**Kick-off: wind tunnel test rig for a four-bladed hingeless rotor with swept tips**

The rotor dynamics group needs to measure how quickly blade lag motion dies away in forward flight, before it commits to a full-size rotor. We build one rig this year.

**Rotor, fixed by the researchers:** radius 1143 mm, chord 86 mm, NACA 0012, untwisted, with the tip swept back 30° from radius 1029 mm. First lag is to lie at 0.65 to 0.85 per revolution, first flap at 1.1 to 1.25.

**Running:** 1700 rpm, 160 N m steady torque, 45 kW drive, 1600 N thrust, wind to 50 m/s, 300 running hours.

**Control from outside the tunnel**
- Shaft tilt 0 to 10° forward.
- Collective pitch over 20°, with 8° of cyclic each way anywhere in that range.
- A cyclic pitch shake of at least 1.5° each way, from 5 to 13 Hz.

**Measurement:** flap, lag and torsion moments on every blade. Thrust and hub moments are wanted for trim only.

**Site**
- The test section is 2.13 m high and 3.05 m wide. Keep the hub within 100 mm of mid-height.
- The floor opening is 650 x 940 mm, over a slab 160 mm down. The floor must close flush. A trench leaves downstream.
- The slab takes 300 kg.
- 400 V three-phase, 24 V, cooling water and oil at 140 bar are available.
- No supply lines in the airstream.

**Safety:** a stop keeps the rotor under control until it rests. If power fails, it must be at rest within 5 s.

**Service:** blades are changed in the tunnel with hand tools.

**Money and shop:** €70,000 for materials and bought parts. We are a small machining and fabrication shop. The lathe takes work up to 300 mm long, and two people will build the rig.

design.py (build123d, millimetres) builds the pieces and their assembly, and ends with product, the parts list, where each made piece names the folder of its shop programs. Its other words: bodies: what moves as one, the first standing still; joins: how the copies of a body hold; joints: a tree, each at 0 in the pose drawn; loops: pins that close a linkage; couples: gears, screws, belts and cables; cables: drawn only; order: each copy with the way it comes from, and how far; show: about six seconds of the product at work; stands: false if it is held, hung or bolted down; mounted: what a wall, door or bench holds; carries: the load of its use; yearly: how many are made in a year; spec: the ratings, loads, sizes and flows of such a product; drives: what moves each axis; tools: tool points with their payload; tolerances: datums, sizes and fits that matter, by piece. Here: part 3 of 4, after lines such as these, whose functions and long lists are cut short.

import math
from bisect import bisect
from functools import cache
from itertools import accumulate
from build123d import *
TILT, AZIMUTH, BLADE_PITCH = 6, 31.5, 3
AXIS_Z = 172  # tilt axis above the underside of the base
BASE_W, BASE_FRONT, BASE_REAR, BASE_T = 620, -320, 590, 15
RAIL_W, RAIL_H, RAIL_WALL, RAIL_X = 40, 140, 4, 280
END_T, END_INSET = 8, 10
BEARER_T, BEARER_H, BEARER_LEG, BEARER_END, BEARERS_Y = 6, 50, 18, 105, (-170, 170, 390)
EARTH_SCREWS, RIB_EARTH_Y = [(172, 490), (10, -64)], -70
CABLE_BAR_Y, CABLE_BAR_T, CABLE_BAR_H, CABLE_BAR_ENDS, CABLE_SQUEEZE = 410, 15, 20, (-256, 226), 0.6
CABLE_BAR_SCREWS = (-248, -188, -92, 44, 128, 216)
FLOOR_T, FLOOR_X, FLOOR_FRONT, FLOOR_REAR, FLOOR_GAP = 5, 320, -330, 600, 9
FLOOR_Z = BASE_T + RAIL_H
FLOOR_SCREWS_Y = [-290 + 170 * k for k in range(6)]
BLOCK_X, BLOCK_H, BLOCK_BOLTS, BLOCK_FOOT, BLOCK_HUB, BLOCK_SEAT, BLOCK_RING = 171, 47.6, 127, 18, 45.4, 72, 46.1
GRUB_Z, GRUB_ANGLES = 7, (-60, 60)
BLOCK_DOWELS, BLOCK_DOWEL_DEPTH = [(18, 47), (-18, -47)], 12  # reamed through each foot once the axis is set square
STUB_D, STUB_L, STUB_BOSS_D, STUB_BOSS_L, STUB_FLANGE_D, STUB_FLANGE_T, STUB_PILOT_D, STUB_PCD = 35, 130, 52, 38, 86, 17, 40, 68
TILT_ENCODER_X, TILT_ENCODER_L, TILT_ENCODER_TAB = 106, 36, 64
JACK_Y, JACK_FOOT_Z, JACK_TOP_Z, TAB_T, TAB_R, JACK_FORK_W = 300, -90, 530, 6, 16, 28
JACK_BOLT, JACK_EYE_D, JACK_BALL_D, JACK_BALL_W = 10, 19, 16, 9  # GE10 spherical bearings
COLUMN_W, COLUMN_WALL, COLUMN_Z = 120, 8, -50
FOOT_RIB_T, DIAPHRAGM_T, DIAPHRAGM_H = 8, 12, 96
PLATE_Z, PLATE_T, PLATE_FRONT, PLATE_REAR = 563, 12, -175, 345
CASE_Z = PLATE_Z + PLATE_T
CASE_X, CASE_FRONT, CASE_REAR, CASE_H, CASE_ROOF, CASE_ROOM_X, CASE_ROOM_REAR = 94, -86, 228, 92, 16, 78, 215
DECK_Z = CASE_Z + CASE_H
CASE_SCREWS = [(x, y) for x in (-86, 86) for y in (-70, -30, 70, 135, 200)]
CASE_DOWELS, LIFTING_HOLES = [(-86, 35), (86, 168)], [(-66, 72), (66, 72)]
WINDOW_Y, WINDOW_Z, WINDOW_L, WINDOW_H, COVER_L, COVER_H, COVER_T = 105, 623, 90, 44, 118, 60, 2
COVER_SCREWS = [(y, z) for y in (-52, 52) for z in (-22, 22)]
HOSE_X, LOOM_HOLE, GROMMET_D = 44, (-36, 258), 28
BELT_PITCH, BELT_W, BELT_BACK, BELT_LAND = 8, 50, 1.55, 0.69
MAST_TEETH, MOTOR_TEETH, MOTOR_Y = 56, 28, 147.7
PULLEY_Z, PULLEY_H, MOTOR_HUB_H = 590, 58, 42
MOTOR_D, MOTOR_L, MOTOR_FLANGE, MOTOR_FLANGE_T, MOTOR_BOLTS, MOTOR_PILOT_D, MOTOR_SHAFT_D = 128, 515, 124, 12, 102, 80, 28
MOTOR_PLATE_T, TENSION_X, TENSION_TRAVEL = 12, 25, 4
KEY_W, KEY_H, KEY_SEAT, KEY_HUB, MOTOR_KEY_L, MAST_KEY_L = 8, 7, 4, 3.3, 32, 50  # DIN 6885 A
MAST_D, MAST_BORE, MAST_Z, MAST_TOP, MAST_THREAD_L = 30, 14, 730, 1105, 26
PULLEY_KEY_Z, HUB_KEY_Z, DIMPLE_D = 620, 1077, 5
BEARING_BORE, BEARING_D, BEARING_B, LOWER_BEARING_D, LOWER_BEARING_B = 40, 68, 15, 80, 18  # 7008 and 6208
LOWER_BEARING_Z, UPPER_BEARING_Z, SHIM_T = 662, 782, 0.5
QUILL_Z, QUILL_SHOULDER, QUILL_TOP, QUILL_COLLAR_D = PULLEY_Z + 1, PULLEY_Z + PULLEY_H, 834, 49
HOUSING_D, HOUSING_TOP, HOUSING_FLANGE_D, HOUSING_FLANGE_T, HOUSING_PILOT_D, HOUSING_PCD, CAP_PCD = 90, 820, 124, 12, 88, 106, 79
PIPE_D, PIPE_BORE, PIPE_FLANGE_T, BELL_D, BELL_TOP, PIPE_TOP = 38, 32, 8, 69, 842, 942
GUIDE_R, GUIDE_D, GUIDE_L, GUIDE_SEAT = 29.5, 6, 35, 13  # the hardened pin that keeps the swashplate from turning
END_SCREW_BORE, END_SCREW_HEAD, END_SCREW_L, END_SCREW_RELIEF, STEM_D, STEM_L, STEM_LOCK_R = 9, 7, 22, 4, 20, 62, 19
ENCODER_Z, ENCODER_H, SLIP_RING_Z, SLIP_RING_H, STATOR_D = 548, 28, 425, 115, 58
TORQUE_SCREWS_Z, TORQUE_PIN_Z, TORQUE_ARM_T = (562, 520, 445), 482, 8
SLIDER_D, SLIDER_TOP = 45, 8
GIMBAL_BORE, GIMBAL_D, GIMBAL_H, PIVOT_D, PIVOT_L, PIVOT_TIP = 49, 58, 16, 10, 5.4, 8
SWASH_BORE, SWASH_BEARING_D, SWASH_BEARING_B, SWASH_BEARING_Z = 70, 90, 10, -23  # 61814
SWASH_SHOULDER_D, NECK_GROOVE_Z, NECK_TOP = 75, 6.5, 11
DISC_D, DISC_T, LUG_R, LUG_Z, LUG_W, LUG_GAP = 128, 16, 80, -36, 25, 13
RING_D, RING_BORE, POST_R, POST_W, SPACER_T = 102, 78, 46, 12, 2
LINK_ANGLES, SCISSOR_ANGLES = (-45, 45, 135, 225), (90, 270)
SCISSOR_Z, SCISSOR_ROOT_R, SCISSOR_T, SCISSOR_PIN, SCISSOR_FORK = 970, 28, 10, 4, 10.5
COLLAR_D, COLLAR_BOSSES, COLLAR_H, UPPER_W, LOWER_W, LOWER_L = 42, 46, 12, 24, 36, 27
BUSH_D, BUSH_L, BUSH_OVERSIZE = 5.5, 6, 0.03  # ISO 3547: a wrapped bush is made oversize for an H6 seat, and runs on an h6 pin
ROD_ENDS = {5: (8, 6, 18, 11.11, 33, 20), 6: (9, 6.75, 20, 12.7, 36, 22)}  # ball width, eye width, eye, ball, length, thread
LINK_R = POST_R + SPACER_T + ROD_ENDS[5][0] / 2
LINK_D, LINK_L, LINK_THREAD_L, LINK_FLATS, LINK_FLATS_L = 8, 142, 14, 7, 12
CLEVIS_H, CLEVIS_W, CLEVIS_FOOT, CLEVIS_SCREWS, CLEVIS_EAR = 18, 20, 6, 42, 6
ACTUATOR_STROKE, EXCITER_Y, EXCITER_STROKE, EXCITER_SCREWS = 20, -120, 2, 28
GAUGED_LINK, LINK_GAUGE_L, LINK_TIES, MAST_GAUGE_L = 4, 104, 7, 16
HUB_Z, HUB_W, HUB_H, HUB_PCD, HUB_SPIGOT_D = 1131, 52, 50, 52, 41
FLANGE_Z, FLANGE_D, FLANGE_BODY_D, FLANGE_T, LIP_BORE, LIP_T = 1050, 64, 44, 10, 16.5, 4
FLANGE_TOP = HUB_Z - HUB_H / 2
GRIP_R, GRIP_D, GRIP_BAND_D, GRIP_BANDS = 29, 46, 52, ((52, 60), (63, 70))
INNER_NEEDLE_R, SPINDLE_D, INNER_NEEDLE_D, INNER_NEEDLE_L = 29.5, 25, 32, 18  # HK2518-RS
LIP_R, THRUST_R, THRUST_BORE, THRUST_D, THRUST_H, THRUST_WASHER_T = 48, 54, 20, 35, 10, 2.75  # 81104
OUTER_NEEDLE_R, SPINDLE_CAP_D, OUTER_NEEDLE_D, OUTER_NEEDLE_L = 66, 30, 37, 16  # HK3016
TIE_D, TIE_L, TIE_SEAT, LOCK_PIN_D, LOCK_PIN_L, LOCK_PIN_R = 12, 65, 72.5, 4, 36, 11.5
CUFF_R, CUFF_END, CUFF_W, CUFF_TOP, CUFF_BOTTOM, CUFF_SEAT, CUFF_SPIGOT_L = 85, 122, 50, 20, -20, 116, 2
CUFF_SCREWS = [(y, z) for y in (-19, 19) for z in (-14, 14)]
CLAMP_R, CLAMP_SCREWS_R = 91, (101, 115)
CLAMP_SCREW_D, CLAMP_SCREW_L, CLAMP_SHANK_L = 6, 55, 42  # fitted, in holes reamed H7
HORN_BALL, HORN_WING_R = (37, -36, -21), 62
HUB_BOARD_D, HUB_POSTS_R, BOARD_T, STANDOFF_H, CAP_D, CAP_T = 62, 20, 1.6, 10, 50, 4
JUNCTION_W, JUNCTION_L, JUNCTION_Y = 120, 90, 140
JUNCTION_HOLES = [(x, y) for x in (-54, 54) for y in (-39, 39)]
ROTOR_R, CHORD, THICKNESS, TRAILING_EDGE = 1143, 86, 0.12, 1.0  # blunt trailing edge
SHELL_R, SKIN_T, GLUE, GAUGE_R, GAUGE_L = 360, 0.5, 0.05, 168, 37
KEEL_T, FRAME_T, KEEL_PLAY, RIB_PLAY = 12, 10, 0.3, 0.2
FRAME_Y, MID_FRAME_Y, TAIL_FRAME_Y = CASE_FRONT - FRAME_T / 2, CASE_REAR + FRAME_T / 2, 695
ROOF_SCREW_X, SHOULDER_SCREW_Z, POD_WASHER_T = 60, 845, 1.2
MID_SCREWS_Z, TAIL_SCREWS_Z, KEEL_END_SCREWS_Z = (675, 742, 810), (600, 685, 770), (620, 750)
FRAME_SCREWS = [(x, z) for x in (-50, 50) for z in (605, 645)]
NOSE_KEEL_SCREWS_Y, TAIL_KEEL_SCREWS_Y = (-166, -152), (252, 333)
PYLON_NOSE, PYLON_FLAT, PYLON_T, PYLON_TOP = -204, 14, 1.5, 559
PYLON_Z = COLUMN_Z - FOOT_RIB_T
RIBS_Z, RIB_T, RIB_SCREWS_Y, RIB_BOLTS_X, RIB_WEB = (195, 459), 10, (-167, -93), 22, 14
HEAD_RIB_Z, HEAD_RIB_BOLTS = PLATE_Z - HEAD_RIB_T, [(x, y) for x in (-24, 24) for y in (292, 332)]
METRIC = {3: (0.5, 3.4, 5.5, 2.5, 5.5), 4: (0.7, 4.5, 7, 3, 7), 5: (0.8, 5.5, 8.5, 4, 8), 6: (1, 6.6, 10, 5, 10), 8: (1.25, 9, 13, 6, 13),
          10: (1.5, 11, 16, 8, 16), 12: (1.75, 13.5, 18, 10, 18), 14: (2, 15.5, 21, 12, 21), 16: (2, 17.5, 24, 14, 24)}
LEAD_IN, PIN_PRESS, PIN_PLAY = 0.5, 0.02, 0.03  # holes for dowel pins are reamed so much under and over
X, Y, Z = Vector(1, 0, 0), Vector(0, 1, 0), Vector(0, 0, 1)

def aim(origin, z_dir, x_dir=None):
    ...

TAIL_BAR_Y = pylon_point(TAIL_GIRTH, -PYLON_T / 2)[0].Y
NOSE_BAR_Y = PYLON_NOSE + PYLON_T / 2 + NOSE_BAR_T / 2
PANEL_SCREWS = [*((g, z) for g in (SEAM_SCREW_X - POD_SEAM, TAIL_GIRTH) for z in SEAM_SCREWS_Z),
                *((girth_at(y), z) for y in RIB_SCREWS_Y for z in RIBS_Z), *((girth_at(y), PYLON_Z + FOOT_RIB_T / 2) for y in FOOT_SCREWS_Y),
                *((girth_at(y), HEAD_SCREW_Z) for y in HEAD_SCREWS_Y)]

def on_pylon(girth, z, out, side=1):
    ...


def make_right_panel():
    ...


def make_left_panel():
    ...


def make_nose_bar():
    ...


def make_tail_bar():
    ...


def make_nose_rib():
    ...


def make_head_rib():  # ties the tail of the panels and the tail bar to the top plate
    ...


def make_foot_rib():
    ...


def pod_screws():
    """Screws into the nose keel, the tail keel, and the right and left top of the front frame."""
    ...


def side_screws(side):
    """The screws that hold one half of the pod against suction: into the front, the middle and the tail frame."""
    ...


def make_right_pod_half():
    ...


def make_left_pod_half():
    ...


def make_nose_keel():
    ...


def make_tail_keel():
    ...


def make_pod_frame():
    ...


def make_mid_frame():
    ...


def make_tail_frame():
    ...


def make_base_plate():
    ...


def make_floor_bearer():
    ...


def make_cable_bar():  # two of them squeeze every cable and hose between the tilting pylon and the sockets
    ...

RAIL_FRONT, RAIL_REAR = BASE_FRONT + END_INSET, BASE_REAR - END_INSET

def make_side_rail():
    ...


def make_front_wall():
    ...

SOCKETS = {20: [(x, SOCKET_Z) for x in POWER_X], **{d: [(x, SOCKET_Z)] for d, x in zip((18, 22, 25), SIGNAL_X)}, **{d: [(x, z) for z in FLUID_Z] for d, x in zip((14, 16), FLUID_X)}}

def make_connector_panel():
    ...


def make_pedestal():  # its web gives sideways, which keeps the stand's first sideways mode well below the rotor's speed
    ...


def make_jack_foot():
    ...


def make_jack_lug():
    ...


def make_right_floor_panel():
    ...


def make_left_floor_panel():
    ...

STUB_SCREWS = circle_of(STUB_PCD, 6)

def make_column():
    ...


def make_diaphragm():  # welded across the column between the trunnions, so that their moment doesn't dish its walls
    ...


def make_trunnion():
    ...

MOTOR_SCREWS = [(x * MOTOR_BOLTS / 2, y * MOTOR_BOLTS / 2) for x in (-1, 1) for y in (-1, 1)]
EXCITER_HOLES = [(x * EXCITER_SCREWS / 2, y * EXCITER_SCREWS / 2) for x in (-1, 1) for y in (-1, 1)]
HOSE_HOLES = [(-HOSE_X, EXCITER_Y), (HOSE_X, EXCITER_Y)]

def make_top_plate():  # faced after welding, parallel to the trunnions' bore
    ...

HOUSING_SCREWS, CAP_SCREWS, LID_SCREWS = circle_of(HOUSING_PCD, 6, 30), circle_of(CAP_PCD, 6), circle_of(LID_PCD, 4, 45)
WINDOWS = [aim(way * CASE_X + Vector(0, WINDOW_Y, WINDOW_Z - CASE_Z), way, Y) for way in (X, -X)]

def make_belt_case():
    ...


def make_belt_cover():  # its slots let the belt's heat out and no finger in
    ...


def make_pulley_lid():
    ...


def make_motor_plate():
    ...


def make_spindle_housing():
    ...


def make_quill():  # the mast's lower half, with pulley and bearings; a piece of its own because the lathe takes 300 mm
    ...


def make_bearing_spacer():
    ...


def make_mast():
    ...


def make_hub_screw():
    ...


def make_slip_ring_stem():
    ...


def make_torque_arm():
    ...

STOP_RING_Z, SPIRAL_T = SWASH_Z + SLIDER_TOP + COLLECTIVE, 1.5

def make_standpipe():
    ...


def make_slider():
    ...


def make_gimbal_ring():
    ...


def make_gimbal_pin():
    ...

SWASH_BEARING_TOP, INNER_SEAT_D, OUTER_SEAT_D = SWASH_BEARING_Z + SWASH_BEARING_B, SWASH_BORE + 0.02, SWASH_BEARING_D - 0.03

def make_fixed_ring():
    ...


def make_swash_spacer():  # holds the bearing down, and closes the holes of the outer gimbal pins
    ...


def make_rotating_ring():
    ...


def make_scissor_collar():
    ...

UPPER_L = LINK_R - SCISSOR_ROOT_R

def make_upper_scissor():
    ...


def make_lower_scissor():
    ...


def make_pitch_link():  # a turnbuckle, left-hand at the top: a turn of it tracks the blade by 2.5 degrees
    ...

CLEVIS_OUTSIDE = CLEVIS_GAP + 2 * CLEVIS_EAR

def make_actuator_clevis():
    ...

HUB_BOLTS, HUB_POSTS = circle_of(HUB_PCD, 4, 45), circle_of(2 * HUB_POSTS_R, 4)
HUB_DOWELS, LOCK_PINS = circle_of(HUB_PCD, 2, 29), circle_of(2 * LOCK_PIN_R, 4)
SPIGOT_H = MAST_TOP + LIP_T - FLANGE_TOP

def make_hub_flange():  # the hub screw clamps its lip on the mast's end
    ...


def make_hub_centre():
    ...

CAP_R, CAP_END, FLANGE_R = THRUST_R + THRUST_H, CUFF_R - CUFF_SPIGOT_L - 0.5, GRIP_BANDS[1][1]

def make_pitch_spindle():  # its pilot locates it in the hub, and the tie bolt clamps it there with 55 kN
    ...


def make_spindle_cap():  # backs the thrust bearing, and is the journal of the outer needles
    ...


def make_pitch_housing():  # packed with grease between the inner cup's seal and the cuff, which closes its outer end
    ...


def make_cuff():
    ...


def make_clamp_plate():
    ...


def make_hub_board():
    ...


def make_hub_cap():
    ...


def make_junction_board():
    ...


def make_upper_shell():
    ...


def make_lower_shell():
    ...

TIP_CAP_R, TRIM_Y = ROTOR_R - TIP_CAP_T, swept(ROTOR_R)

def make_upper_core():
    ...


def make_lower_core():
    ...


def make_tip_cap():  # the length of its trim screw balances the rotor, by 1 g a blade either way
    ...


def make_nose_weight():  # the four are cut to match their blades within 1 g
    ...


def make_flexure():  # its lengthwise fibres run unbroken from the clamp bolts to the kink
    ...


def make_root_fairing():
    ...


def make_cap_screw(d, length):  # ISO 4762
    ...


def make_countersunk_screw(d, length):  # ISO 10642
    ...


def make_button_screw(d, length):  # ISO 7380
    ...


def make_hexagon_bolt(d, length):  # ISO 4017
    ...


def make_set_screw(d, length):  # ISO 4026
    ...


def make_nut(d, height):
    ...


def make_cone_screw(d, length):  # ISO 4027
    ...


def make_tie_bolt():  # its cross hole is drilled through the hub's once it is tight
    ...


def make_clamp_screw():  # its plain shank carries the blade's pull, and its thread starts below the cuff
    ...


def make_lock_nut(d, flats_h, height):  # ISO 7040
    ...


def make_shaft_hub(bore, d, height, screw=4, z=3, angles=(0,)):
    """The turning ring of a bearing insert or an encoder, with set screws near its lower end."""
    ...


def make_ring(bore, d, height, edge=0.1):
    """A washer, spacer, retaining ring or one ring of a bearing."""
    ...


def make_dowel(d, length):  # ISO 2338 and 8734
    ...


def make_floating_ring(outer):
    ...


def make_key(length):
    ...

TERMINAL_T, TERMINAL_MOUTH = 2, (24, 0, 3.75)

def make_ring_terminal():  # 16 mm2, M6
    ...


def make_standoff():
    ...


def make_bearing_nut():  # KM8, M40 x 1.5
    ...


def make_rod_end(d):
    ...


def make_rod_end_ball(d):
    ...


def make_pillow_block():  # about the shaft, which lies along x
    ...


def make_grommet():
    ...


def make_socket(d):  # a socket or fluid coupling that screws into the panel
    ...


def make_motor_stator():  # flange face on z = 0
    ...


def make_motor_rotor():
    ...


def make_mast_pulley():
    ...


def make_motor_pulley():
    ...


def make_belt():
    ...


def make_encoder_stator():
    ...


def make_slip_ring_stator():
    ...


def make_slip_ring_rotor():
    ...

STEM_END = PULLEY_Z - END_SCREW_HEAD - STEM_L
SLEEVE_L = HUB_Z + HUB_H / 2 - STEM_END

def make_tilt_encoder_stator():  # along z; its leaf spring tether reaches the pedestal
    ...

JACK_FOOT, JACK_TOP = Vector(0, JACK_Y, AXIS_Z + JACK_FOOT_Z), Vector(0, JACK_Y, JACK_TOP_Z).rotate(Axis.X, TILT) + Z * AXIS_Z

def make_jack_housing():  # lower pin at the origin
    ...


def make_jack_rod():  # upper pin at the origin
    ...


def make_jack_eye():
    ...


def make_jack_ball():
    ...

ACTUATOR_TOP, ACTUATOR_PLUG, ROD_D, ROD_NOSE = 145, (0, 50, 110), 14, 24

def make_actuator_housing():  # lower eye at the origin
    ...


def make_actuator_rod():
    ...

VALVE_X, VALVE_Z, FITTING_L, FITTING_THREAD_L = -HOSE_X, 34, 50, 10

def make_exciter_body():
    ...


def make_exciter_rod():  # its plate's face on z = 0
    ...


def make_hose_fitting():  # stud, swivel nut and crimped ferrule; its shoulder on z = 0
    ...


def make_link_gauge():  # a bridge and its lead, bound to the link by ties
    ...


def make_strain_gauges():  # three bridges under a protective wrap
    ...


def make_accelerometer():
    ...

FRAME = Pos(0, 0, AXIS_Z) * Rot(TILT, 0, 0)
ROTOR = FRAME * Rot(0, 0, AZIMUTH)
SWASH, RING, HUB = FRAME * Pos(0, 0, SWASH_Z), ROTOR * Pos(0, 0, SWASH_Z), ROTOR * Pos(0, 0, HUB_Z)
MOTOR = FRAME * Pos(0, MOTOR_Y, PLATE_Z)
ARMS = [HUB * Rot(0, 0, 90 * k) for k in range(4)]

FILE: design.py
BLADES = [arm * Rot(BLADE_PITCH, 0, 0) for arm in ARMS]
TRUNNIONS = [FRAME * aim(way * COLUMN_W / 2, way, Y) for way in (X, -X)]
BLOCKS = [Pos(x, 0, AXIS_Z) for x in (BLOCK_X, -BLOCK_X)]
PANEL = aim((0, RAIL_REAR - END_INSET, BASE_T), -Y, X)
JACK = aim(JACK_FOOT, JACK_TOP - JACK_FOOT, X)


def spot(place, x=0, y=0, z=0):
    return (place * Pos(x, y, z)).position


def way(place, direction):
    return spot(place, *direction) - spot(place)


def radial(place, r):
    return place * aim((r, 0, 0), X, Y)


def strut(foot, head, across):
    """The foot's place on a rod between two balls: z along the rod, y as near the bolt as it can lie."""
    along = (spot(head) - spot(foot)).normalized()
    return aim(spot(foot), along, across.cross(along))


CLEVISES = [*(FRAME * Pos(x, 0, DECK_Z) for x in (LUG_R, -LUG_R)), FRAME * Pos(0, EXCITER_Y, DECK_Z) * Rot(0, 0, -90)]
FOOT_BALLS = [clevis * Pos(0, 0, CLEVIS_H) for clevis in CLEVISES]
LUG_BALLS = [SWASH * Pos(LUG_R, 0, LUG_Z), SWASH * Pos(-LUG_R, 0, LUG_Z), SWASH * Pos(0, -LUG_R, LUG_Z) * Rot(0, 0, -90)]
ACTUATORS = [strut(foot, head, way(foot, Y)) for foot, head in zip(FOOT_BALLS, LUG_BALLS)]
ACTUATOR_HEADS = [Location(spot(head), place.orientation) for place, head in zip(ACTUATORS, LUG_BALLS)]
POSTS = [RING * Rot(0, 0, angle) for angle in LINK_ANGLES + SCISSOR_ANGLES]
POST_BALLS = [post * Pos(LINK_R, 0, 0) * Rot(0, 0, -90) for post in POSTS]
HORN_BALLS = [blade * Pos(*HORN_BALL) * Rot(0, 0, 90) for blade in BLADES]
LINK_FEET = [strut(foot, head, way(foot, Y)) for foot, head in zip(POST_BALLS, HORN_BALLS)]
LINK_HEADS = [strut(head, foot, way(head, Y)) for foot, head in zip(POST_BALLS, HORN_BALLS)]
LINK_SPAN = (spot(HORN_BALLS[0]) - spot(POST_BALLS[0])).length
LINKS = [foot * Pos(0, 0, LINK_SPAN / 2) for foot in LINK_FEET]
SCISSORS = [ROTOR * Rot(0, 0, angle) * Pos(SCISSOR_ROOT_R, 0, SCISSOR_Z) for angle in SCISSOR_ANGLES]
KNEES = [scissor * Pos(UPPER_L, 0, 0) * Rot(0, 90, 0) for scissor in SCISSORS]
PANEL_SCREW_PLACES = [FRAME * on_pylon(g, z, PYLON_T / 2, side) for side in (1, -1) for g, z in PANEL_SCREWS]
POD_SCREW_PLACES = [FRAME * place for row in pod_screws() for place in row]
SIDE_SCREW_PLACES = [FRAME * place for side in (1, -1) for row in side_screws(side) for place in row]
JACK_PIVOTS = [aim(point, X) for point in (JACK_FOOT, JACK_TOP)]
SCISSOR_BUSHES = [place * aim((0, way * w / 2, 0), -way * Y) for pair in zip(SCISSORS, KNEES) for place, w in zip(pair, (POST_W, UPPER_W)) for way in (1, -1)]
FLIP = Rot(180, 0, 0)
BLOCK_RINGS = [place * Pos(0, 0, BLOCK_X - COLUMN_W / 2 - 25.4) * Rot(0, 0, turn) for place, turn in zip(TRUNNIONS, (90, -90))]
SHAFT_HUBS = [FRAME * aim((6 - TILT_ENCODER_X, 0, 0), -X, Z), *(ROTOR * Pos(0, 0, z + 7) * FLIP for z in (ENCODER_Z + ENCODER_H, SLIP_RING_Z + SLIP_RING_H))]
GRUBS = [ring * Rot(0, 0, angle) * aim((STUB_D / 2 + 8, 0, GRUB_Z), X) for ring in BLOCK_RINGS for angle in GRUB_ANGLES]
BEARERS = [aim((side * (RAIL_X - RAIL_W / 2), y - side * BEARER_T / 2, BASE_T), side * Y, -side * X) for side in (1, -1) for y in BEARERS_Y]
CABLE_BARS = [Pos(0, CABLE_BAR_Y, BASE_T + CABLE_BAR_H) * Rot(turn, 0, 0) * Pos(0, 0, -CABLE_BAR_T / 2) for turn in (90, -90)]
CABLE_BAR_TOPS = [Pos(x, CABLE_BAR_Y, BASE_T + 2 * CABLE_BAR_H) for x in CABLE_BAR_SCREWS]
TERMINALS = [Pos(*EARTH_SCREWS[0], BASE_T) * Rot(0, 0, -90), Pos(*EARTH_SCREWS[1], BASE_T), FRAME * Pos(0, RIB_EARTH_Y, PYLON_Z) * FLIP]
COVERS = [FRAME * Pos(0, 0, CASE_Z) * window for window in WINDOWS]
THIN_NUT, WASHER_T = {5: 2.5, 6: 3}, {6: 1.6, 14: 2.5}

if __name__ == "__main__":
    side_rail, pedestal, trunnion, nose_rib, clevis, gimbal_pin, key = (make_side_rail(), make_pedestal(), make_trunnion(), make_nose_rib(), make_actuator_clevis(),
                                                                        make_gimbal_pin(), make_key(MAST_KEY_L))
    bearer, cable_bar, belt_cover, terminal, hose_fitting = make_floor_bearer(), make_cable_bar(), make_belt_cover(), make_ring_terminal(), make_hose_fitting()
    spindle_cap, tie_bolt, tip_cap, trim_screw, jack_eye, jack_ball = make_spindle_cap(), make_tie_bolt(), make_tip_cap(), make_set_screw(5, 12), make_jack_eye(), make_jack_ball()
    upper_scissor, lower_scissor, pitch_link, spindle, pitch_housing, cuff = (make_upper_scissor(), make_lower_scissor(), make_pitch_link(), make_pitch_spindle(),
                                                                              make_pitch_housing(), make_cuff())
    clamp_plate, flexure, root_fairing, upper_shell, lower_shell = make_clamp_plate(), make_flexure(), make_root_fairing(), make_upper_shell(), make_lower_shell()
    upper_core, lower_core, washer, clamp_screw = make_upper_core(), make_lower_core(), make_ring(6.4, 12, WASHER_T[6]), make_clamp_screw()
    weight, gauges, standoff, pillow_block = make_nose_weight(), make_strain_gauges(), make_standoff(), make_pillow_block()

    actuator_housing, actuator_rod, sockets = make_actuator_housing(), make_actuator_rod(), {d: make_socket(d) for d in SOCKETS}
    block_bolt, collar_screw, lock_nut, jack_nut = make_hexagon_bolt(14, 40), make_cone_screw(6, 10), make_lock_nut(6, 5.2, 7), make_lock_nut(10, 8.4, 11.4)
    block_ring = make_shaft_hub(STUB_D, BLOCK_RING, 42.9, 8, GRUB_Z, GRUB_ANGLES)
    inner_ring, outer_ring = make_ring(BEARING_BORE, 53.9, BEARING_B, 1), make_ring(54, BEARING_D, BEARING_B, 1)
    assembly = Compound(children=[
        Pos(0, 0, 0) * make_base_plate(),  # Base plate-1
        *[Pos(x, 0, BASE_T + RAIL_H / 2) * side_rail for x in (RAIL_X, -RAIL_X)],  # Side rail
        aim((0, RAIL_FRONT + END_INSET + END_T, BASE_T), -Y, X) * make_front_wall(),  # Front wall-1
        PANEL * make_connector_panel(),  # Connector panel-1
        *[PANEL * aim((x, y, 0), -Z) * sockets[20] for x, y in SOCKETS[20]],  # Power socket
        *[PANEL * aim((x, y, 0), -Z) * sockets[18] for x, y in SOCKETS[18]],  # Signal socket
        *[PANEL * aim((x, y, 0), -Z) * sockets[22] for x, y in SOCKETS[22]],  # Drive socket
        *[PANEL * aim((x, y, 0), -Z) * sockets[25] for x, y in SOCKETS[25]],  # Bridge socket
        *[PANEL * aim((x, y, 0), -Z) * sockets[14] for x, y in SOCKETS[14]],  # Oil coupling
        *[PANEL * aim((x, y, 0), -Z) * sockets[16] for x, y in SOCKETS[16]],  # Fluid coupling
        *[block * Pos(0, 0, -BLOCK_H) * pedestal for block in BLOCKS],  # Pedestal
        aim(JACK_FOOT - X * TAB_T / 2, X, Y) * make_jack_foot(),  # Jack foot-1
        *[place * bearer for place in BEARERS],  # Floor bearer
        *[place * cable_bar for place in CABLE_BARS],  # Cable bar
        *[place * washer for place in CABLE_BAR_TOPS],  # Cable bar washer
        *[place * Pos(0, 0, WASHER_T[6]) * make_cap_screw(6, 50) for place in CABLE_BAR_TOPS],  # Cable bar screw
        *[place * terminal for place in TERMINALS],  # Earth terminal
        *[place * Pos(0, 0, TERMINAL_T) * washer for place in TERMINALS],  # Earth washer
        *[place * Pos(0, 0, TERMINAL_T + WASHER_T[6]) * make_cap_screw(6, 12) for place in TERMINALS],  # Earth screw
        Pos(0, 0, FLOOR_Z) * make_right_floor_panel(),  # Right floor panel-1
        Pos(0, 0, FLOOR_Z) * make_left_floor_panel(),  # Left floor panel-1
        *[Pos(x, y, FLOOR_Z + FLOOR_T) * make_countersunk_screw(4, 10) for x in (RAIL_X, -RAIL_X) for y in FLOOR_SCREWS_Y],  # Floor screw
        *[block * pillow_block for block in BLOCKS],  # Pillow block
        *[place * block_ring for place in BLOCK_RINGS],  # Pillow block inner ring
        *[place * make_set_screw(8, 8) for place in GRUBS],  # Pillow block set screw
        *[block * Pos(0, y * BLOCK_BOLTS / 2, BLOCK_FOOT - BLOCK_H) * make_ring(15, 28, WASHER_T[14]) for block in BLOCKS for y in (-1, 1)],  # Pillow block washer
        *[block * Pos(0, y * BLOCK_BOLTS / 2, BLOCK_FOOT - BLOCK_H + WASHER_T[14]) * block_bolt for block in BLOCKS for y in (-1, 1)],  # Pillow block bolt
        *[block * Pos(x, y, -BLOCK_H - BLOCK_DOWEL_DEPTH) * make_dowel(6, 30) for block in BLOCKS for x, y in BLOCK_DOWELS],  # Pillow block dowel
        aim((-TILT_ENCODER_X, 0, AXIS_Z), -X, -Z) * make_tilt_encoder_stator(),  # Tilt encoder-1
        SHAFT_HUBS[0] * make_shaft_hub(STUB_D, 44, TILT_ENCODER_L + 6),  # Tilt encoder hub-1
        *[place * aim((d / 2 + 6, 0, 3), X) * make_set_screw(4, 6) for place, d in zip(SHAFT_HUBS, (STUB_D, STEM_D, STEM_D))],  # Hub set screw
        aim((8 - TILT_ENCODER_X - TILT_ENCODER_L, 0, AXIS_Z - TILT_ENCODER_TAB), X) * make_cap_screw(5, 20),  # Tilt encoder screw-1
        JACK * make_jack_housing(),  # Tilt jack-1
        Location(JACK_TOP, JACK.orientation) * make_jack_rod(),  # Tilt jack rod-1
        *[place * jack_eye for place in JACK_PIVOTS],  # Jack bearing
        *[place * jack_ball for place in JACK_PIVOTS],  # Jack bearing ball
        *[place * Pos(0, 0, JACK_FORK_W / 2) * make_cap_screw(JACK_BOLT, 45) for place in JACK_PIVOTS],  # Jack bolt
        *[place * FLIP * Pos(0, 0, JACK_FORK_W / 2) * jack_nut for place in JACK_PIVOTS],  # Jack nut

        FRAME * make_column(),  # Column-1
        FRAME * aim((0, -DIAPHRAGM_T / 2, 0), Y, X) * make_diaphragm(),  # Diaphragm-1
        FRAME * Pos(0, 0, PLATE_Z) * make_top_plate(),  # Top plate-1
        *[FRAME * Pos(x, y, PLATE_Z) * make_grommet() for x, y in (*HOSE_HOLES, LOOM_HOLE)],  # Grommet
        FRAME * Pos(0, 0, PYLON_Z) * make_foot_rib(),  # Foot rib-1
        FRAME * aim((-TAB_T / 2, JACK_Y, JACK_TOP_Z), X, -Y) * make_jack_lug(),  # Jack lug-1
        *[place * trunnion for place in TRUNNIONS],  # Trunnion
        *[place * Pos(x, y, STUB_FLANGE_T - 8) * make_cap_screw(8, 20) for place in TRUNNIONS for x, y in STUB_SCREWS],  # Trunnion screw
        *[FRAME * Pos(x, y, CASE_Z - 10) * make_dowel(6, 20) for x, y in CASE_DOWELS],  # Case dowel
        FRAME * Pos(0, 0, CASE_Z) * make_belt_case(),  # Belt case-1
        *[FRAME * Pos(x, y, PLATE_Z) * FLIP * make_countersunk_screw(6, 25) for x, y in CASE_SCREWS],  # Case screw
        *[place * belt_cover for place in COVERS],  # Belt cover
        *[place * Pos(y, z, COVER_T) * make_button_screw(4, 8) for place in COVERS for y, z in COVER_SCREWS],  # Cover screw
        FRAME * Pos(0, MOTOR_Y, DECK_Z) * make_pulley_lid(),  # Pulley lid-1
        *[FRAME * Pos(x, MOTOR_Y + y, DECK_Z + COVER_T) * make_button_screw(4, 8) for x, y in LID_SCREWS],  # Lid screw
        MOTOR * make_motor_stator(),  # Motor-1
        MOTOR * make_motor_rotor(),  # Motor rotor-1
        MOTOR * Pos(0, 0, PLATE_T) * make_motor_plate(),  # Motor plate-1
        *[MOTOR * Pos(x, y, -MOTOR_FLANGE_T) * FLIP * make_cap_screw(8, 35) for x, y in MOTOR_SCREWS],  # Motor screw
        FRAME * aim((TENSION_X, CASE_REAR, CASE_Z + MOTOR_PLATE_T / 2), Y) * make_cap_screw(6, 30),  # Tension screw-1
        MOTOR * Pos(0, 0, PULLEY_Z - PLATE_Z) * make_motor_pulley(),  # Motor pulley-1
        MOTOR * Pos(MOTOR_SHAFT_D / 2 - KEY_SEAT, 0, PULLEY_Z - PLATE_Z + MOTOR_HUB_H / 2) * make_key(MOTOR_KEY_L),  # Motor key-1
        MOTOR * Pos(0, 0, PULLEY_Z - PLATE_Z + MOTOR_HUB_H) * make_ring(8.4, 40, 8),  # Pulley washer-1
        MOTOR * Pos(0, 0, PULLEY_Z - PLATE_Z + MOTOR_HUB_H + 8) * make_cap_screw(8, 25),  # Pulley screw-1
        FRAME * Pos(0, 0, PULLEY_Z + (PULLEY_H - BELT_W) / 2) * make_belt(),  # Belt-1

        FRAME * Pos(0, 0, DECK_Z) * make_spindle_housing(),  # Spindle housing-1
        *[FRAME * Pos(x, y, DECK_Z + HOUSING_FLANGE_T) * make_cap_screw(8, 25) for x, y in HOUSING_SCREWS],  # Housing screw
        FRAME * Pos(0, 0, LOWER_BEARING_Z) * make_floating_ring(outer=True),  # Lower bearing outer ring-1
        ROTOR * Pos(0, 0, LOWER_BEARING_Z) * make_floating_ring(outer=False),  # Lower bearing inner ring-1
        *[FRAME * Pos(0, 0, UPPER_BEARING_Z + k * BEARING_B) * outer_ring for k in range(2)],  # Angular bearing outer ring
        *[ROTOR * Pos(0, 0, UPPER_BEARING_Z + k * BEARING_B) * inner_ring for k in range(2)],  # Angular bearing inner ring
        FRAME * Pos(0, 0, UPPER_BEARING_Z - SHIM_T) * make_ring(60, BEARING_D - 0.2, SHIM_T),  # Bearing shim-1
        ROTOR * Pos(0, 0, MAST_Z) * make_mast(),  # Mast-1
        ROTOR * Pos(0, 0, FLANGE_Z - MAST_GAUGE_L - 2) * make_ring(MAST_D + 0.06, MAST_D + 1.6, MAST_GAUGE_L),  # Torque gauge-1
        ROTOR * Pos(0, 0, STEM_END) * make_ring(7, END_SCREW_BORE - 0.1, SLEEVE_L),  # Harness sleeve-1
        ROTOR * Pos(0, 0, QUILL_Z) * make_quill(),  # Quill-1
        ROTOR * Pos(0, 0, LOWER_BEARING_Z + LOWER_BEARING_B) * make_bearing_spacer(),  # Bearing spacer-1
        ROTOR * Pos(0, 0, LOWER_BEARING_Z - 9) * make_bearing_nut(),  # Bearing nut-1
        *[ROTOR * Pos(MAST_D / 2 - KEY_SEAT, 0, z) * key for z in (PULLEY_KEY_Z, HUB_KEY_Z)],  # Mast key
        ROTOR * Pos(0, 0, PULLEY_Z) * make_mast_pulley(),  # Mast pulley-1
        ROTOR * Pos(0, 0, PULLEY_Z) * FLIP * make_slip_ring_stem(),  # Slip ring stem-1
        ROTOR * Pos(0, -STEM_LOCK_R, PULLEY_Z - 6) * FLIP * make_set_screw(4, 6),  # Stem lock screw-1
        FRAME * Pos(0, 0, ENCODER_Z) * make_encoder_stator(),  # Azimuth encoder-1
        SHAFT_HUBS[1] * make_shaft_hub(STEM_D, 32, ENCODER_H + 7),  # Azimuth encoder hub-1
        FRAME * Pos(0, 0, SLIP_RING_Z) * make_slip_ring_stator(),  # Slip ring-1
        ROTOR * Pos(0, 0, SLIP_RING_Z) * make_slip_ring_rotor(),  # Slip ring rotor-1
        FRAME * aim((0, -STATOR_D / 2 - 2, TORQUE_PIN_Z), -Y, X) * make_torque_arm(),  # Torque arm-1
        *[FRAME * aim((0, -STATOR_D / 2 - 2 - TORQUE_ARM_T, z), -Y) * make_cap_screw(4, 16) for z in TORQUE_SCREWS_Z],  # Torque arm screw
        FRAME * aim((0, -COLUMN_W / 2, TORQUE_PIN_Z), -Y) * make_cap_screw(6, 25),  # Torque pin-1
        FRAME * Pos(0, 0, HOUSING_TOP) * make_standpipe(),  # Standpipe-1
        *[FRAME * Pos(x, y, HOUSING_TOP + PIPE_FLANGE_T) * make_cap_screw(5, 16) for x, y in CAP_SCREWS],  # Standpipe screw
        FRAME * Pos(0, GUIDE_R, BELL_TOP - GUIDE_SEAT) * make_dowel(GUIDE_D, GUIDE_L),  # Guide pin-1
        FRAME * Pos(0, 0, STOP_RING_Z) * make_ring(36, 42, SPIRAL_T),  # Slider stop ring-1

        SWASH * make_slider(),  # Slider-1
        SWASH * make_gimbal_ring(),  # Gimbal ring-1
        *[SWASH * aim(w * (d / 2 + 0.05), w) * gimbal_pin for d, w in ((SLIDER_D, X), (SLIDER_D, -X), (GIMBAL_D, Y), (GIMBAL_D, -Y))],  # Gimbal pin
        SWASH * make_fixed_ring(),  # Fixed swash ring-1
        SWASH * Pos(0, 0, SWASH_BEARING_Z) * make_ring(SWASH_BORE, 79.9, SWASH_BEARING_B, 0.6),  # Swash bearing inner ring-1
        RING * Pos(0, 0, SWASH_BEARING_Z) * make_ring(80, SWASH_BEARING_D, SWASH_BEARING_B, 0.6),  # Swash bearing outer ring-1
        SWASH * Pos(0, 0, SWASH_BEARING_TOP) * make_swash_spacer(),  # Swash spacer-1
        SWASH * Pos(0, 0, NECK_GROOVE_Z) * make_ring(67.6, 75, SPIRAL_T),  # Inner retaining ring-1
        RING * Pos(0, 0, SWASH_BEARING_Z - SPIRAL_T) * make_ring(85, 93, SPIRAL_T),  # Outer retaining ring-1
        RING * make_rotating_ring(),  # Rotating swash ring-1
        ROTOR * Pos(0, 0, SCISSOR_Z) * make_scissor_collar(),  # Scissor collar-1
        *[ROTOR * aim(w * (MAST_D / 2 - DIMPLE_D / 2 + 10.75) + Z * SCISSOR_Z, w) * collar_screw for w in (X, -X)],  # Collar screw
        *[place * upper_scissor for place in SCISSORS],  # Upper scissor
        *[place * lower_scissor for place in KNEES],  # Lower scissor
        *[place * make_ring(SCISSOR_PIN + PIN_PLAY, BUSH_D + BUSH_OVERSIZE, BUSH_L) for place in SCISSOR_BUSHES],  # Scissor bush
        *[place * aim((0, -UPPER_W / 2, 0), Y) * make_dowel(SCISSOR_PIN, UPPER_W) for place in SCISSORS],  # Scissor pin
        *[place * aim((0, 0.5 - LOWER_W / 2, 0), Y) * make_dowel(SCISSOR_PIN, LOWER_W - 1) for place in KNEES],  # Knee pin
        *[place * pitch_link for place in LINKS],  # Pitch link
        LINKS[GAUGED_LINK - 1] * make_link_gauge(),  # Link gauge-1
        *[place * FLIP * make_rod_end(5) for place in [*LINK_FEET, *POST_BALLS[4:]]],  # Lower rod end
        *[place * FLIP * make_rod_end(5) for place in LINK_HEADS],  # Upper rod end
        *[place * make_rod_end_ball(5) for place in POST_BALLS],  # Lower rod end ball
        *[place * make_rod_end_ball(5) for place in HORN_BALLS],  # Upper rod end ball
        *[place * make_nut(5, THIN_NUT[5]) for place in [*(link * FLIP * Pos(0, 0, LINK_L / 2) for link in LINKS), *(radial(knee, LOWER_L) for knee in KNEES)]],  # Link lock nut
        *[link * Pos(0, 0, LINK_L / 2) * make_nut(5, THIN_NUT[5]) for link in LINKS],  # Left-hand lock nut
        *[place * aim((0, -LINK_R + POST_R, 0), Y) * make_ring(5.1, 7.5, SPACER_T) for place in POST_BALLS + HORN_BALLS],  # Link spacer
        *[place * aim((0, ROD_ENDS[5][0] / 2, 0), Y) * make_cap_screw(5, 16) for place in POST_BALLS],  # Link screw
        *[place * aim((0, ROD_ENDS[5][0] / 2, 0), Y) * make_cap_screw(5, 20) for place in HORN_BALLS],  # Horn screw

        FRAME * Pos(0, EXCITER_Y, CASE_Z) * make_exciter_body(),  # Exciter-1
        FRAME * Pos(0, EXCITER_Y, DECK_Z) * make_exciter_rod(),  # Exciter rod-1
        *[FRAME * Pos(x, EXCITER_Y + y, PLATE_Z) * FLIP * make_cap_screw(5, 25) for x, y in EXCITER_HOLES],  # Exciter screw
        *[FRAME * aim((x, y, CASE_Z + VALVE_Z), -Z) * hose_fitting for x, y in HOSE_HOLES],  # Hose fitting
        *[place * clevis for place in CLEVISES],  # Actuator clevis
        *[place * Pos(0, y * CLEVIS_SCREWS / 2, CLEVIS_FOOT) * make_cap_screw(5, 16) for place in CLEVISES for y in (-1, 1)],  # Clevis screw
        *[place * actuator_housing for place in ACTUATORS],  # Actuator
        *[place * make_rod_end_ball(6) for place in FOOT_BALLS],  # Actuator eye ball
        *[place * Pos(0, 0, -ROD_NOSE) * actuator_rod for place in ACTUATOR_HEADS],  # Actuator rod
        *[place * Pos(0, 0, -ROD_NOSE) * make_nut(6, THIN_NUT[6]) for place in ACTUATOR_HEADS],  # Actuator lock nut
        *[place * make_rod_end(6) for place in ACTUATOR_HEADS],  # Actuator rod end
        *[place * make_rod_end_ball(6) for place in LUG_BALLS],  # Actuator rod end ball
        *[place * aim(w * ROD_ENDS[6][0] / 2, w) * make_ring(6.1, 8.5, SPACER_T) for place in LUG_BALLS for w in (Y, -Y)],  # Lug spacer
        *[place * aim((0, LUG_W / 2, 0), Y) * make_cap_screw(6, 35) for place in LUG_BALLS],  # Lug bolt
        *[place * aim((0, CLEVIS_OUTSIDE / 2, 0), Y) * make_cap_screw(6, 30) for place in FOOT_BALLS],  # Clevis bolt
        *[place * aim((0, -w / 2, 0), -Y) * lock_nut for places, w in ((LUG_BALLS, LUG_W), (FOOT_BALLS, CLEVIS_OUTSIDE)) for place in places],  # Pivot nut

        ROTOR * Pos(0, 0, FLANGE_TOP) * make_hub_flange(),  # Hub flange-1
        ROTOR * Pos(0, 0, FLANGE_TOP + SPIGOT_H) * make_hub_screw(),  # Hub screw-1
        *[ROTOR * Pos(x, y, FLANGE_TOP - 7) * make_dowel(4, 12) for x, y in HUB_DOWELS],  # Hub dowel
        HUB * make_hub_centre(),  # Hub centre-1
        *[HUB * Pos(x, y, HUB_H / 2 - 9) * make_cap_screw(6, 50) for x, y in HUB_BOLTS],  # Hub bolt
        *[radial(arm, HUB_W / 2) * spindle for arm in ARMS],  # Pitch spindle
        *[radial(blade, GRIP_R) * pitch_housing for blade in BLADES],  # Pitch housing
        *[radial(blade, INNER_NEEDLE_R) * make_ring(SPINDLE_D + 0.02, INNER_NEEDLE_D, INNER_NEEDLE_L, 0.4) for blade in BLADES],  # Needle bearing
        *[radial(blade, OUTER_NEEDLE_R) * make_ring(SPINDLE_CAP_D + 0.02, OUTER_NEEDLE_D, OUTER_NEEDLE_L, 0.4) for blade in BLADES],  # Outer needle bearing
        *[radial(blade, THRUST_R) * make_ring(THRUST_BORE + 0.1, THRUST_D, THRUST_H - THRUST_WASHER_T) for blade in BLADES],  # Thrust bearing
        *[radial(arm, CAP_R - THRUST_WASHER_T) * make_ring(THRUST_BORE, THRUST_D - 0.2, THRUST_WASHER_T) for arm in ARMS],  # Thrust bearing shaft ring
        *[radial(arm, CAP_R) * spindle_cap for arm in ARMS],  # Spindle cap
        *[radial(arm, TIE_SEAT) * tie_bolt for arm in ARMS],  # Tie bolt
        *[HUB * Pos(x, y, HUB_H / 2 - LOCK_PIN_L) * make_ring(2.4, LOCK_PIN_D, LOCK_PIN_L, 0.3) for x, y in LOCK_PINS],  # Lock pin
        *[blade * cuff for blade in BLADES],  # Cuff with horn
        *[blade * aim((CUFF_SEAT, y, z), X) * make_cap_screw(5, 40) for blade in BLADES for y, z in CUFF_SCREWS],  # Cuff screw
        *[blade * Pos(0, 0, CUFF_TOP) * clamp_plate for blade in BLADES],  # Clamp plate
        *[blade * Pos(r, 0, z) * washer for z in (CUFF_TOP, CUFF_BOTTOM - WASHER_T[6]) for blade in BLADES for r in CLAMP_SCREWS_R],  # Clamp washer
        *[blade * Pos(r, 0, CUFF_TOP + WASHER_T[6]) * clamp_screw for blade in BLADES for r in CLAMP_SCREWS_R],  # Clamp screw
        *[blade * Pos(r, 0, CUFF_BOTTOM - WASHER_T[6]) * FLIP * lock_nut for blade in BLADES for r in CLAMP_SCREWS_R],  # Clamp nut
        *[blade * flexure for blade in BLADES],  # Flexure
        *[blade * Pos(GAUGE_R, 0, 0) * gauges for blade in BLADES],  # Strain gauges
        *[blade * root_fairing for blade in BLADES],  # Root fairing
        *[blade * upper_shell for blade in BLADES],  # Upper blade shell
        *[blade * lower_shell for blade in BLADES],  # Lower blade shell
        *[blade * upper_core for blade in BLADES],  # Upper blade core
        *[blade * lower_core for blade in BLADES],  # Lower blade core
        *[blade * weight for blade in BLADES],  # Nose weight
        *[blade * tip_cap for blade in BLADES],  # Tip cap
        *[blade * aim((ROTOR_R - 0.5, TRIM_Y, 0), X) * trim_screw for blade in BLADES],  # Trim screw
        *[*(HUB * Pos(x, y, HUB_H / 2 + k * (STANDOFF_H + BOARD_T)) * standoff for k in range(2) for x, y in HUB_POSTS),
          *(FRAME * Pos(x, JUNCTION_Y + y, DECK_Z) * standoff for x, y in JUNCTION_HOLES)],  # Standoff
        HUB * Pos(0, 0, HUB_H / 2 + STANDOFF_H) * make_hub_board(),  # Hub board-1
        HUB * Pos(0, 0, HUB_H / 2 + 2 * STANDOFF_H + BOARD_T) * make_hub_cap(),  # Hub cap-1
        HUB * Pos(0, 0, HUB_H / 2 + 2 * STANDOFF_H + BOARD_T + CAP_T) * make_accelerometer(),  # Hub accelerometer-1
        FRAME * Pos(0, JUNCTION_Y, DECK_Z + STANDOFF_H) * make_junction_board(),  # Junction board-1
        *[*(HUB * Pos(x, y, HUB_H / 2 + 2 * STANDOFF_H + BOARD_T + CAP_T) * make_cap_screw(3, 8) for x, y in HUB_POSTS),
          *(FRAME * Pos(x, JUNCTION_Y + y, DECK_Z + STANDOFF_H + BOARD_T) * make_cap_screw(3, 8) for x, y in JUNCTION_HOLES)],  # Board screw

        *[FRAME * Pos(0, 0, z - RIB_T / 2) * nose_rib for z in RIBS_Z],  # Nose rib
        *[FRAME * aim((x, -COLUMN_W / 2 - RIB_WEB, z), -Y) * make_cap_screw(5, 25) for z in RIBS_Z for x in (-RIB_BOLTS_X, RIB_BOLTS_X)],  # Rib screw
        FRAME * Pos(0, NOSE_BAR_Y, COLUMN_Z) * make_nose_bar(),  # Nose bar-1
        FRAME * Pos(0, TAIL_BAR_Y, COLUMN_Z) * make_tail_bar(),  # Tail bar-1
        *[FRAME * Pos(0, y, PYLON_Z) * FLIP * make_cap_screw(5, 16) for y in (NOSE_BAR_Y, TAIL_BAR_Y)],  # Bar screw
        FRAME * Pos(0, 0, HEAD_RIB_Z) * make_head_rib(),  # Head rib-1
        *[FRAME * place * make_cap_screw(5, 25) for place in [*(Pos(x, y, HEAD_RIB_Z) * FLIP for x, y in HEAD_RIB_BOLTS), Pos(0, TAIL_BAR_Y, PLATE_Z)]],  # Head rib screw
        FRAME * make_right_panel(),  # Right pylon panel-1
        FRAME * make_left_panel(),  # Left pylon panel-1
        *[place * make_button_screw(4, 8) for place in PANEL_SCREW_PLACES],  # Panel screw
        FRAME * make_nose_keel(),  # Nose keel-1
        *[FRAME * Pos(0, y, PLATE_Z) * FLIP * make_cap_screw(5, 25) for y in NOSE_KEEL_SCREWS_Y],  # Nose keel screw
        FRAME * make_tail_keel(),  # Tail keel-1
        *[FRAME * Pos(0, y, PLATE_Z) * FLIP * make_cap_screw(6, 25) for y in TAIL_KEEL_SCREWS_Y],  # Tail keel screw
        FRAME * make_pod_frame(),  # Pod frame-1
        *[FRAME * aim((x, CASE_FRONT - FRAME_T, z), -Y) * make_cap_screw(6, 20) for x, z in FRAME_SCREWS],  # Pod frame screw
        FRAME * make_mid_frame(),  # Mid frame-1
        *[FRAME * aim((x, MID_FRAME_Y + FRAME_T / 2, z), Y) * make_cap_screw(6, 20) for x, z in FRAME_SCREWS],  # Mid frame screw
        FRAME * make_tail_frame(),  # Tail frame-1

        *[FRAME * aim((0, TAIL_FRAME_Y + FRAME_T / 2, z), Y) * make_cap_screw(6, 20) for z in KEEL_END_SCREWS_Z],  # Tail frame screw
        FRAME * make_right_pod_half(),  # Right pod half-1
        FRAME * make_left_pod_half(),  # Left pod half-1
        *[place * make_ring(5.3, 15, POD_WASHER_T) for place in POD_SCREW_PLACES],  # Pod washer
        *[place * Pos(0, 0, POD_WASHER_T) * make_button_screw(5, 12) for place in POD_SCREW_PLACES],  # Pod screw
        *[place * make_ring(5.3, 15, POD_WASHER_T) for place in SIDE_SCREW_PLACES],  # Side washer
        *[place * Pos(0, 0, POD_WASHER_T) * make_button_screw(5, 12) for place in SIDE_SCREW_PLACES],  # Side screw
    ])

# ---------------------------------------------------------------- the product

def each(name, *numbers):
    """The copies 1 to n of a piece, or those from a first to a last number."""
    first, last = numbers if len(numbers) == 2 else (1, *numbers)
    return [f"{name}-{k}" for k in range(first, last + 1)]


def xyz(vector):
    return [round(v, 4) for v in vector]


def thread(male, d, start, end, pitch=None, **words):
    start, end = ([0, 0, p] if isinstance(p, (int, float)) else list(p) for p in (start, end))
    return {"male": male, "d": d, "pitch": pitch or METRIC[d][0], "from": start, "to": end, **words}


def made(name, material, finish, **words):
    return {name: {"folder": name.lower().replace(" ", "_"), "material": material, "finish": finish, **words}}


def unit(title, *parts):
    """A bought part, or the parts of one bought unit: (piece, grams, finish, threads)."""
    return {name: {"bought": title, "material": "steel", "finish": finish, "grams": grams, **({"threads": list(threads)} if threads else {})}
            for name, grams, finish, *threads in parts}


STRUCTURAL, STRONG_STRUCTURAL, ALLOY, CASE_STEEL, STAINLESS = "mild steel S235", "structural steel S355", "alloy steel 42CrMo4", "case-hardening steel 16MnCr5", "stainless steel 303"
ALUMINIUM, STRONG_ALUMINIUM, SHEET_ALUMINIUM, LAMINATE = "aluminium 6061-T6", "aluminium 7075-T6", "aluminium 5052-H32", "phenolic laminate"
GLASS = "glass-epoxy plate, 80 percent of the fibres lengthwise and 20 at 45 degrees, 700 MPa and 36 GPa; no paper or cotton grade"
CARBON, CORE_FOAM = "carbon cloth 200 g/m2 in epoxy, two plies at 45 degrees to the span, cured", "rigid PMI foam, 71 kg/m3"
GREY, FLOOR_GREY, CREAM, BLUE, BLADE_GREY, ORANGE = "#7d8384 paint", "#b4b9b4 paint", "#e6e2d2 paint", "#1f5f8b paint", "#2c3848 paint", "#d2452a paint"
END_THREAD = [thread(True, 16, -END_SCREW_RELIEF, -END_SCREW_L)]
SHAFT, ACROSS = way(FRAME, Z), way(FRAME, X)

PIECES = {
    **made("Base plate", STRUCTURAL, GREY), **made("Side rail", STRUCTURAL, GREY), **made("Front wall", STRUCTURAL, GREY),
    **made("Connector panel", STRUCTURAL, GREY), **made("Pedestal", STRUCTURAL, GREY), **made("Jack foot", STRONG_STRUCTURAL, GREY),
    **made("Floor bearer", STRUCTURAL, GREY), **made("Cable bar", "acetal (POM)", "black plastic"), **made("Belt cover", SHEET_ALUMINIUM, "aluminium"),
    **made("Right floor panel", ALUMINIUM, FLOOR_GREY), **made("Left floor panel", ALUMINIUM, FLOOR_GREY),
    **made("Column", STRONG_STRUCTURAL, GREY), **made("Top plate", STRONG_STRUCTURAL, GREY), **made("Foot rib", STRONG_STRUCTURAL, GREY), **made("Jack lug", STRONG_STRUCTURAL, GREY),
    **made("Diaphragm", STRONG_STRUCTURAL, GREY), **made("Pulley lid", SHEET_ALUMINIUM, "aluminium"),
    **made("Trunnion", ALLOY, "steel"), **made("Belt case", ALUMINIUM, "aluminium"), **made("Motor plate", STRUCTURAL, "blackened steel"),
    **made("Spindle housing", "steel C45", "blackened steel"), **made("Bearing spacer", "steel C45", "steel"),
    **made("Quill", ALLOY, "steel", threads=[thread(False, 16, 0, MAST_THREAD_L)]),
    **made("Mast", "hardened shaft steel", "steel", threads=[thread(False, 16, MAST_TOP - MAST_Z, MAST_TOP - MAST_Z - MAST_THREAD_L)]),
    **made("Hub screw", ALLOY, "steel", threads=END_THREAD), **made("Slip ring stem", ALLOY, "steel", threads=END_THREAD),
    **made("Torque arm", ALUMINIUM, "aluminium"), **made("Standpipe", ALLOY, "steel"), **made("Slider", "phosphor bronze", "bronze"),
    **made("Gimbal ring", ALLOY, "steel"), **made("Gimbal pin", "tool steel O1", "steel"), **made("Fixed swash ring", STRONG_ALUMINIUM, "#7a7348 paint"),
    **made("Rotating swash ring", STRONG_ALUMINIUM, "aluminium"), **made("Scissor collar", STRONG_ALUMINIUM, "aluminium"),
    **made("Upper scissor", STRONG_ALUMINIUM, "aluminium"), **made("Lower scissor", STRONG_ALUMINIUM, "aluminium"),
    **made("Pitch link", STAINLESS, "stainless steel",
           threads=[thread(False, 5, side * LINK_L / 2, side * (LINK_L / 2 - LINK_THREAD_L), hand=hand) for side, hand in ((-1, "right"), (1, "left"))]),
    **made("Actuator clevis", STRONG_ALUMINIUM, "aluminium"), **made("Hub flange", ALLOY, "steel"),
    **made("Hub centre", ALLOY, "steel"), **made("Pitch spindle", CASE_STEEL, "steel"), **made("Spindle cap", CASE_STEEL, "steel"), **made("Pitch housing", STRONG_ALUMINIUM, "aluminium"),
    **made("Cuff with horn", STRONG_ALUMINIUM, "aluminium"), **made("Clamp plate", STRONG_ALUMINIUM, "aluminium"), **made("Flexure", LAMINATE, ORANGE, grade=GLASS),
    **made("Root fairing", "resin", "#cfcdb8 paint"), **made("Tip cap", "resin", BLADE_GREY),
    **made("Upper blade shell", "fabric", BLADE_GREY, grade=CARBON), **made("Lower blade shell", "fabric", BLADE_GREY, grade=CARBON),
    **made("Upper blade core", "foam", "white plastic", grade=CORE_FOAM), **made("Lower blade core", "foam", "white plastic", grade=CORE_FOAM),
    **made("Nose weight", "brass C260", "brass"), **made("Hub board", "FR4", "green plastic"),
    **made("Hub cap", ALUMINIUM, "aluminium"), **made("Junction board", "FR4", "green plastic"),
    **made("Nose rib", ALUMINIUM, "aluminium"), **made("Nose bar", ALUMINIUM, "aluminium"), **made("Tail bar", ALUMINIUM, "aluminium"), **made("Head rib", ALUMINIUM, "aluminium"),
    **made("Right pylon panel", SHEET_ALUMINIUM, CREAM), **made("Left pylon panel", SHEET_ALUMINIUM, CREAM),
    **made("Nose keel", ALUMINIUM, "aluminium"), **made("Tail keel", ALUMINIUM, "aluminium"), **made("Pod frame", ALUMINIUM, "aluminium"),
    **made("Mid frame", ALUMINIUM, "aluminium"), **made("Tail frame", ALUMINIUM, "aluminium"), **made("Right pod half", "ABS", BLUE), **made("Left pod half", "ABS", BLUE),
    **made("Swash spacer", STRONG_ALUMINIUM, "aluminium"),

    **{name: {"bought": standard} for standard, names in {
        "ISO4762 M3x8": ["Board screw"], "ISO4762 M4x16": ["Torque arm screw"], "ISO4762 M5x16": ["Standpipe screw", "Link screw", "Clevis screw", "Bar screw"],
        "ISO4762 M5x20": ["Tilt encoder screw", "Horn screw"], "ISO4762 M5x25": ["Exciter screw", "Rib screw", "Nose keel screw", "Head rib screw"], "ISO4762 M5x40": ["Cuff screw"],
        "ISO4762 M6x12": ["Earth screw"], "ISO4762 M6x20": ["Pod frame screw", "Mid frame screw", "Tail frame screw"],
        "ISO4762 M6x25": ["Torque pin", "Tail keel screw"], "ISO4762 M6x30": ["Tension screw", "Clevis bolt"],
        "ISO4762 M6x35": ["Lug bolt"], "ISO4762 M6x50": ["Hub bolt", "Cable bar screw"],
        "ISO4762 M8x20": ["Trunnion screw"], "ISO4762 M8x25": ["Housing screw", "Pulley screw"],
        "ISO4762 M8x35": ["Motor screw"], "ISO4017 M14x40": ["Pillow block bolt"], "ISO4762 M10x45": ["Jack bolt"], "ISO7040 M10": ["Jack nut"],
        "ISO4026 M4x6": ["Hub set screw", "Stem lock screw"], "ISO4026 M8x8": ["Pillow block set screw"], "ISO10642 M6x25": ["Case screw"],
        "ISO7089 M6": ["Clamp washer", "Cable bar washer", "Earth washer"], "ISO7089 M14": ["Pillow block washer"], "ISO4035 M5": ["Link lock nut"],
        "ISO4035 M6": ["Actuator lock nut"], "ISO7040 M6": ["Pivot nut"], "ISO7380 M4x8": ["Cover screw", "Lid screw"],
        "ISO7040 M6": ["Clamp nut"],  # full height and class 10, for the preload of the blade's screws
        "ISO2338 6x20": ["Case dowel"], "ISO2338 6x30": ["Pillow block dowel"]}.items() for name in names},
    "Floor screw": {"bought": "ISO10642 M4x10", "finish": "zinc steel"}, "Pod screw": {"bought": "ISO7380 M5x12", "finish": "stainless steel"},
    "Panel screw": {"bought": "ISO7380 M4x8", "finish": "stainless steel"}, **unit("fairing washer 5.3 x 15 x 1.2, stainless", ("Pod washer", 1.5, "stainless steel")),
    "Side screw": {"bought": "ISO7380 M5x12", "finish": BLUE}, **unit("fairing washer 5.3 x 15 x 1.2, stainless, painted", ("Side washer", 1.5, BLUE)),
    **unit("cone point set screw M6 x 10, ISO 4027", ("Collar screw", 1.4, "blackened steel", thread(True, 6, 0, -7.75))),
    **unit("self-locking set screw M5 x 12 with nylon patch, DIN 913", ("Trim screw", 1.3, "blackened steel", thread(True, 5, 0, -12))),
    **unit("cap screw M12 x 65, 12.9, with cross hole, DIN 912", ("Tie bolt", 71, "blackened steel", thread(True, TIE_D, 36 - TIE_L, -TIE_L))),
    **unit("close-tolerance cap screw M6 x 55, 12.9, plain shank 6 f7 x 42", ("Clamp screw", 14, "blackened steel", thread(True, CLAMP_SCREW_D, -CLAMP_SHANK_L, -CLAMP_SCREW_L))),
    **unit("spring pin 4 x 36, ISO 8752", ("Lock pin", 2.2, "blackened steel")),
    "Scissor bush": {"bought": "PTFE-lined plain bush 4 x 5.5 x 6, ISO 3547", "material": "steel, bronze and PTFE", "finish": "tin", "grams": 0.5},
    **{name: {"bought": f"hardened dowel pin {d} {fit} x {length}, steel, ISO 8734", "material": "hardened steel, 60 HRC", "finish": "ground steel", "grams": round(d * d * length / 160, 1)}
       for name, d, fit, length in (("Guide pin", GUIDE_D, "m6", GUIDE_L), ("Hub dowel", 4, "m6", 12), ("Scissor pin", SCISSOR_PIN, "h6", UPPER_W), ("Knee pin", SCISSOR_PIN, "h6", LOWER_W - 1))},
    **unit("thin nut M5, left-hand, DIN 439", ("Left-hand lock nut", 0.7, "steel", thread(False, 5, 0, THIN_NUT[5], hand="left"))),
    "Earth terminal": {"bought": "bare ring terminal 16 mm2, M6", "material": "copper, tinned", "finish": "tin", "grams": 4.9},
    **unit("single-pole power socket 600 V 125 A, keyed, M20 x 1.5", ("Power socket", 60, "nickel", thread(True, 20, 0, -END_T - 14, 1.5))),
    **unit("circular socket, 26 pins, 2 A, keyed, M18 x 1.5", ("Signal socket", 40, "nickel", thread(True, 18, 0, -END_T - 14, 1.5))),
    **unit("circular socket, 16 pins, 10 A, keyed, M22 x 1.5", ("Drive socket", 60, "nickel", thread(True, 22, 0, -END_T - 14, 1.5))),
    **unit("circular socket, 37 pins, 3 A, keyed, M25 x 1.5", ("Bridge socket", 70, "nickel", thread(True, 25, 0, -END_T - 14, 1.5))),
    **unit("bulkhead quick coupling for water, DN8, 15 bar, M16 x 1.5", ("Fluid coupling", 55, "brass", thread(True, 16, 0, -END_T - 14, 1.5))),
    **unit("bulkhead flat-face coupling for oil, DN6, 250 bar, M14 x 1.5", ("Oil coupling", 45, "steel", thread(True, 14, 0, -END_T - 14, 1.5))),
    **unit("hose end DN5, 250 bar, with swivel nut and stud M12 x 1.5", ("Hose fitting", 55, "zinc steel", thread(True, 12, 0, -FITTING_THREAD_L, 1.5))),
    **unit("cast pillow block with ball bearing insert, 35 bore, UCP207 sizes", ("Pillow block", 1380, GREY),
           ("Pillow block inner ring", 200, "steel", *[thread(False, 8, *[Vector(d / 2, 0, GRUB_Z).rotate(Axis.Z, angle) for d in (BLOCK_RING, STUB_D)]) for angle in GRUB_ANGLES])),
    **unit("hollow shaft absolute encoder, bore 35, 17 bit, 24 V 2 W, with spring tether", ("Tilt encoder", 240, "black plastic"),
           ("Tilt encoder hub", 110, "steel", thread(False, 4, (22, 0, 3), (STUB_D / 2, 0, 3)))),
    **unit("screw jack actuator 24 V 8 A, 6 kN, 5 mm/s, self-locking, with preloaded nut and limit switches", ("Tilt jack", 3600, "aluminium"), ("Tilt jack rod", 700, "steel")),
    **unit("spherical plain bearing GE10, 10 x 19 x 9, PTFE-lined, without clearance", ("Jack bearing", 5, "steel"), ("Jack bearing ball", 7, "steel")),
    **unit("brushless motor 400 V 80 A 45 kW, 3400 rpm, liquid-cooled, with resolver and 24 V 1 A spring-applied brake of 40 N m", ("Motor", 29500, "dark grey paint"),
           ("Motor rotor", 13000, "steel", thread(False, 8, PULLEY_Z - PLATE_Z + MOTOR_HUB_H - 1, PULLEY_Z - PLATE_Z + MOTOR_HUB_H - 21))),
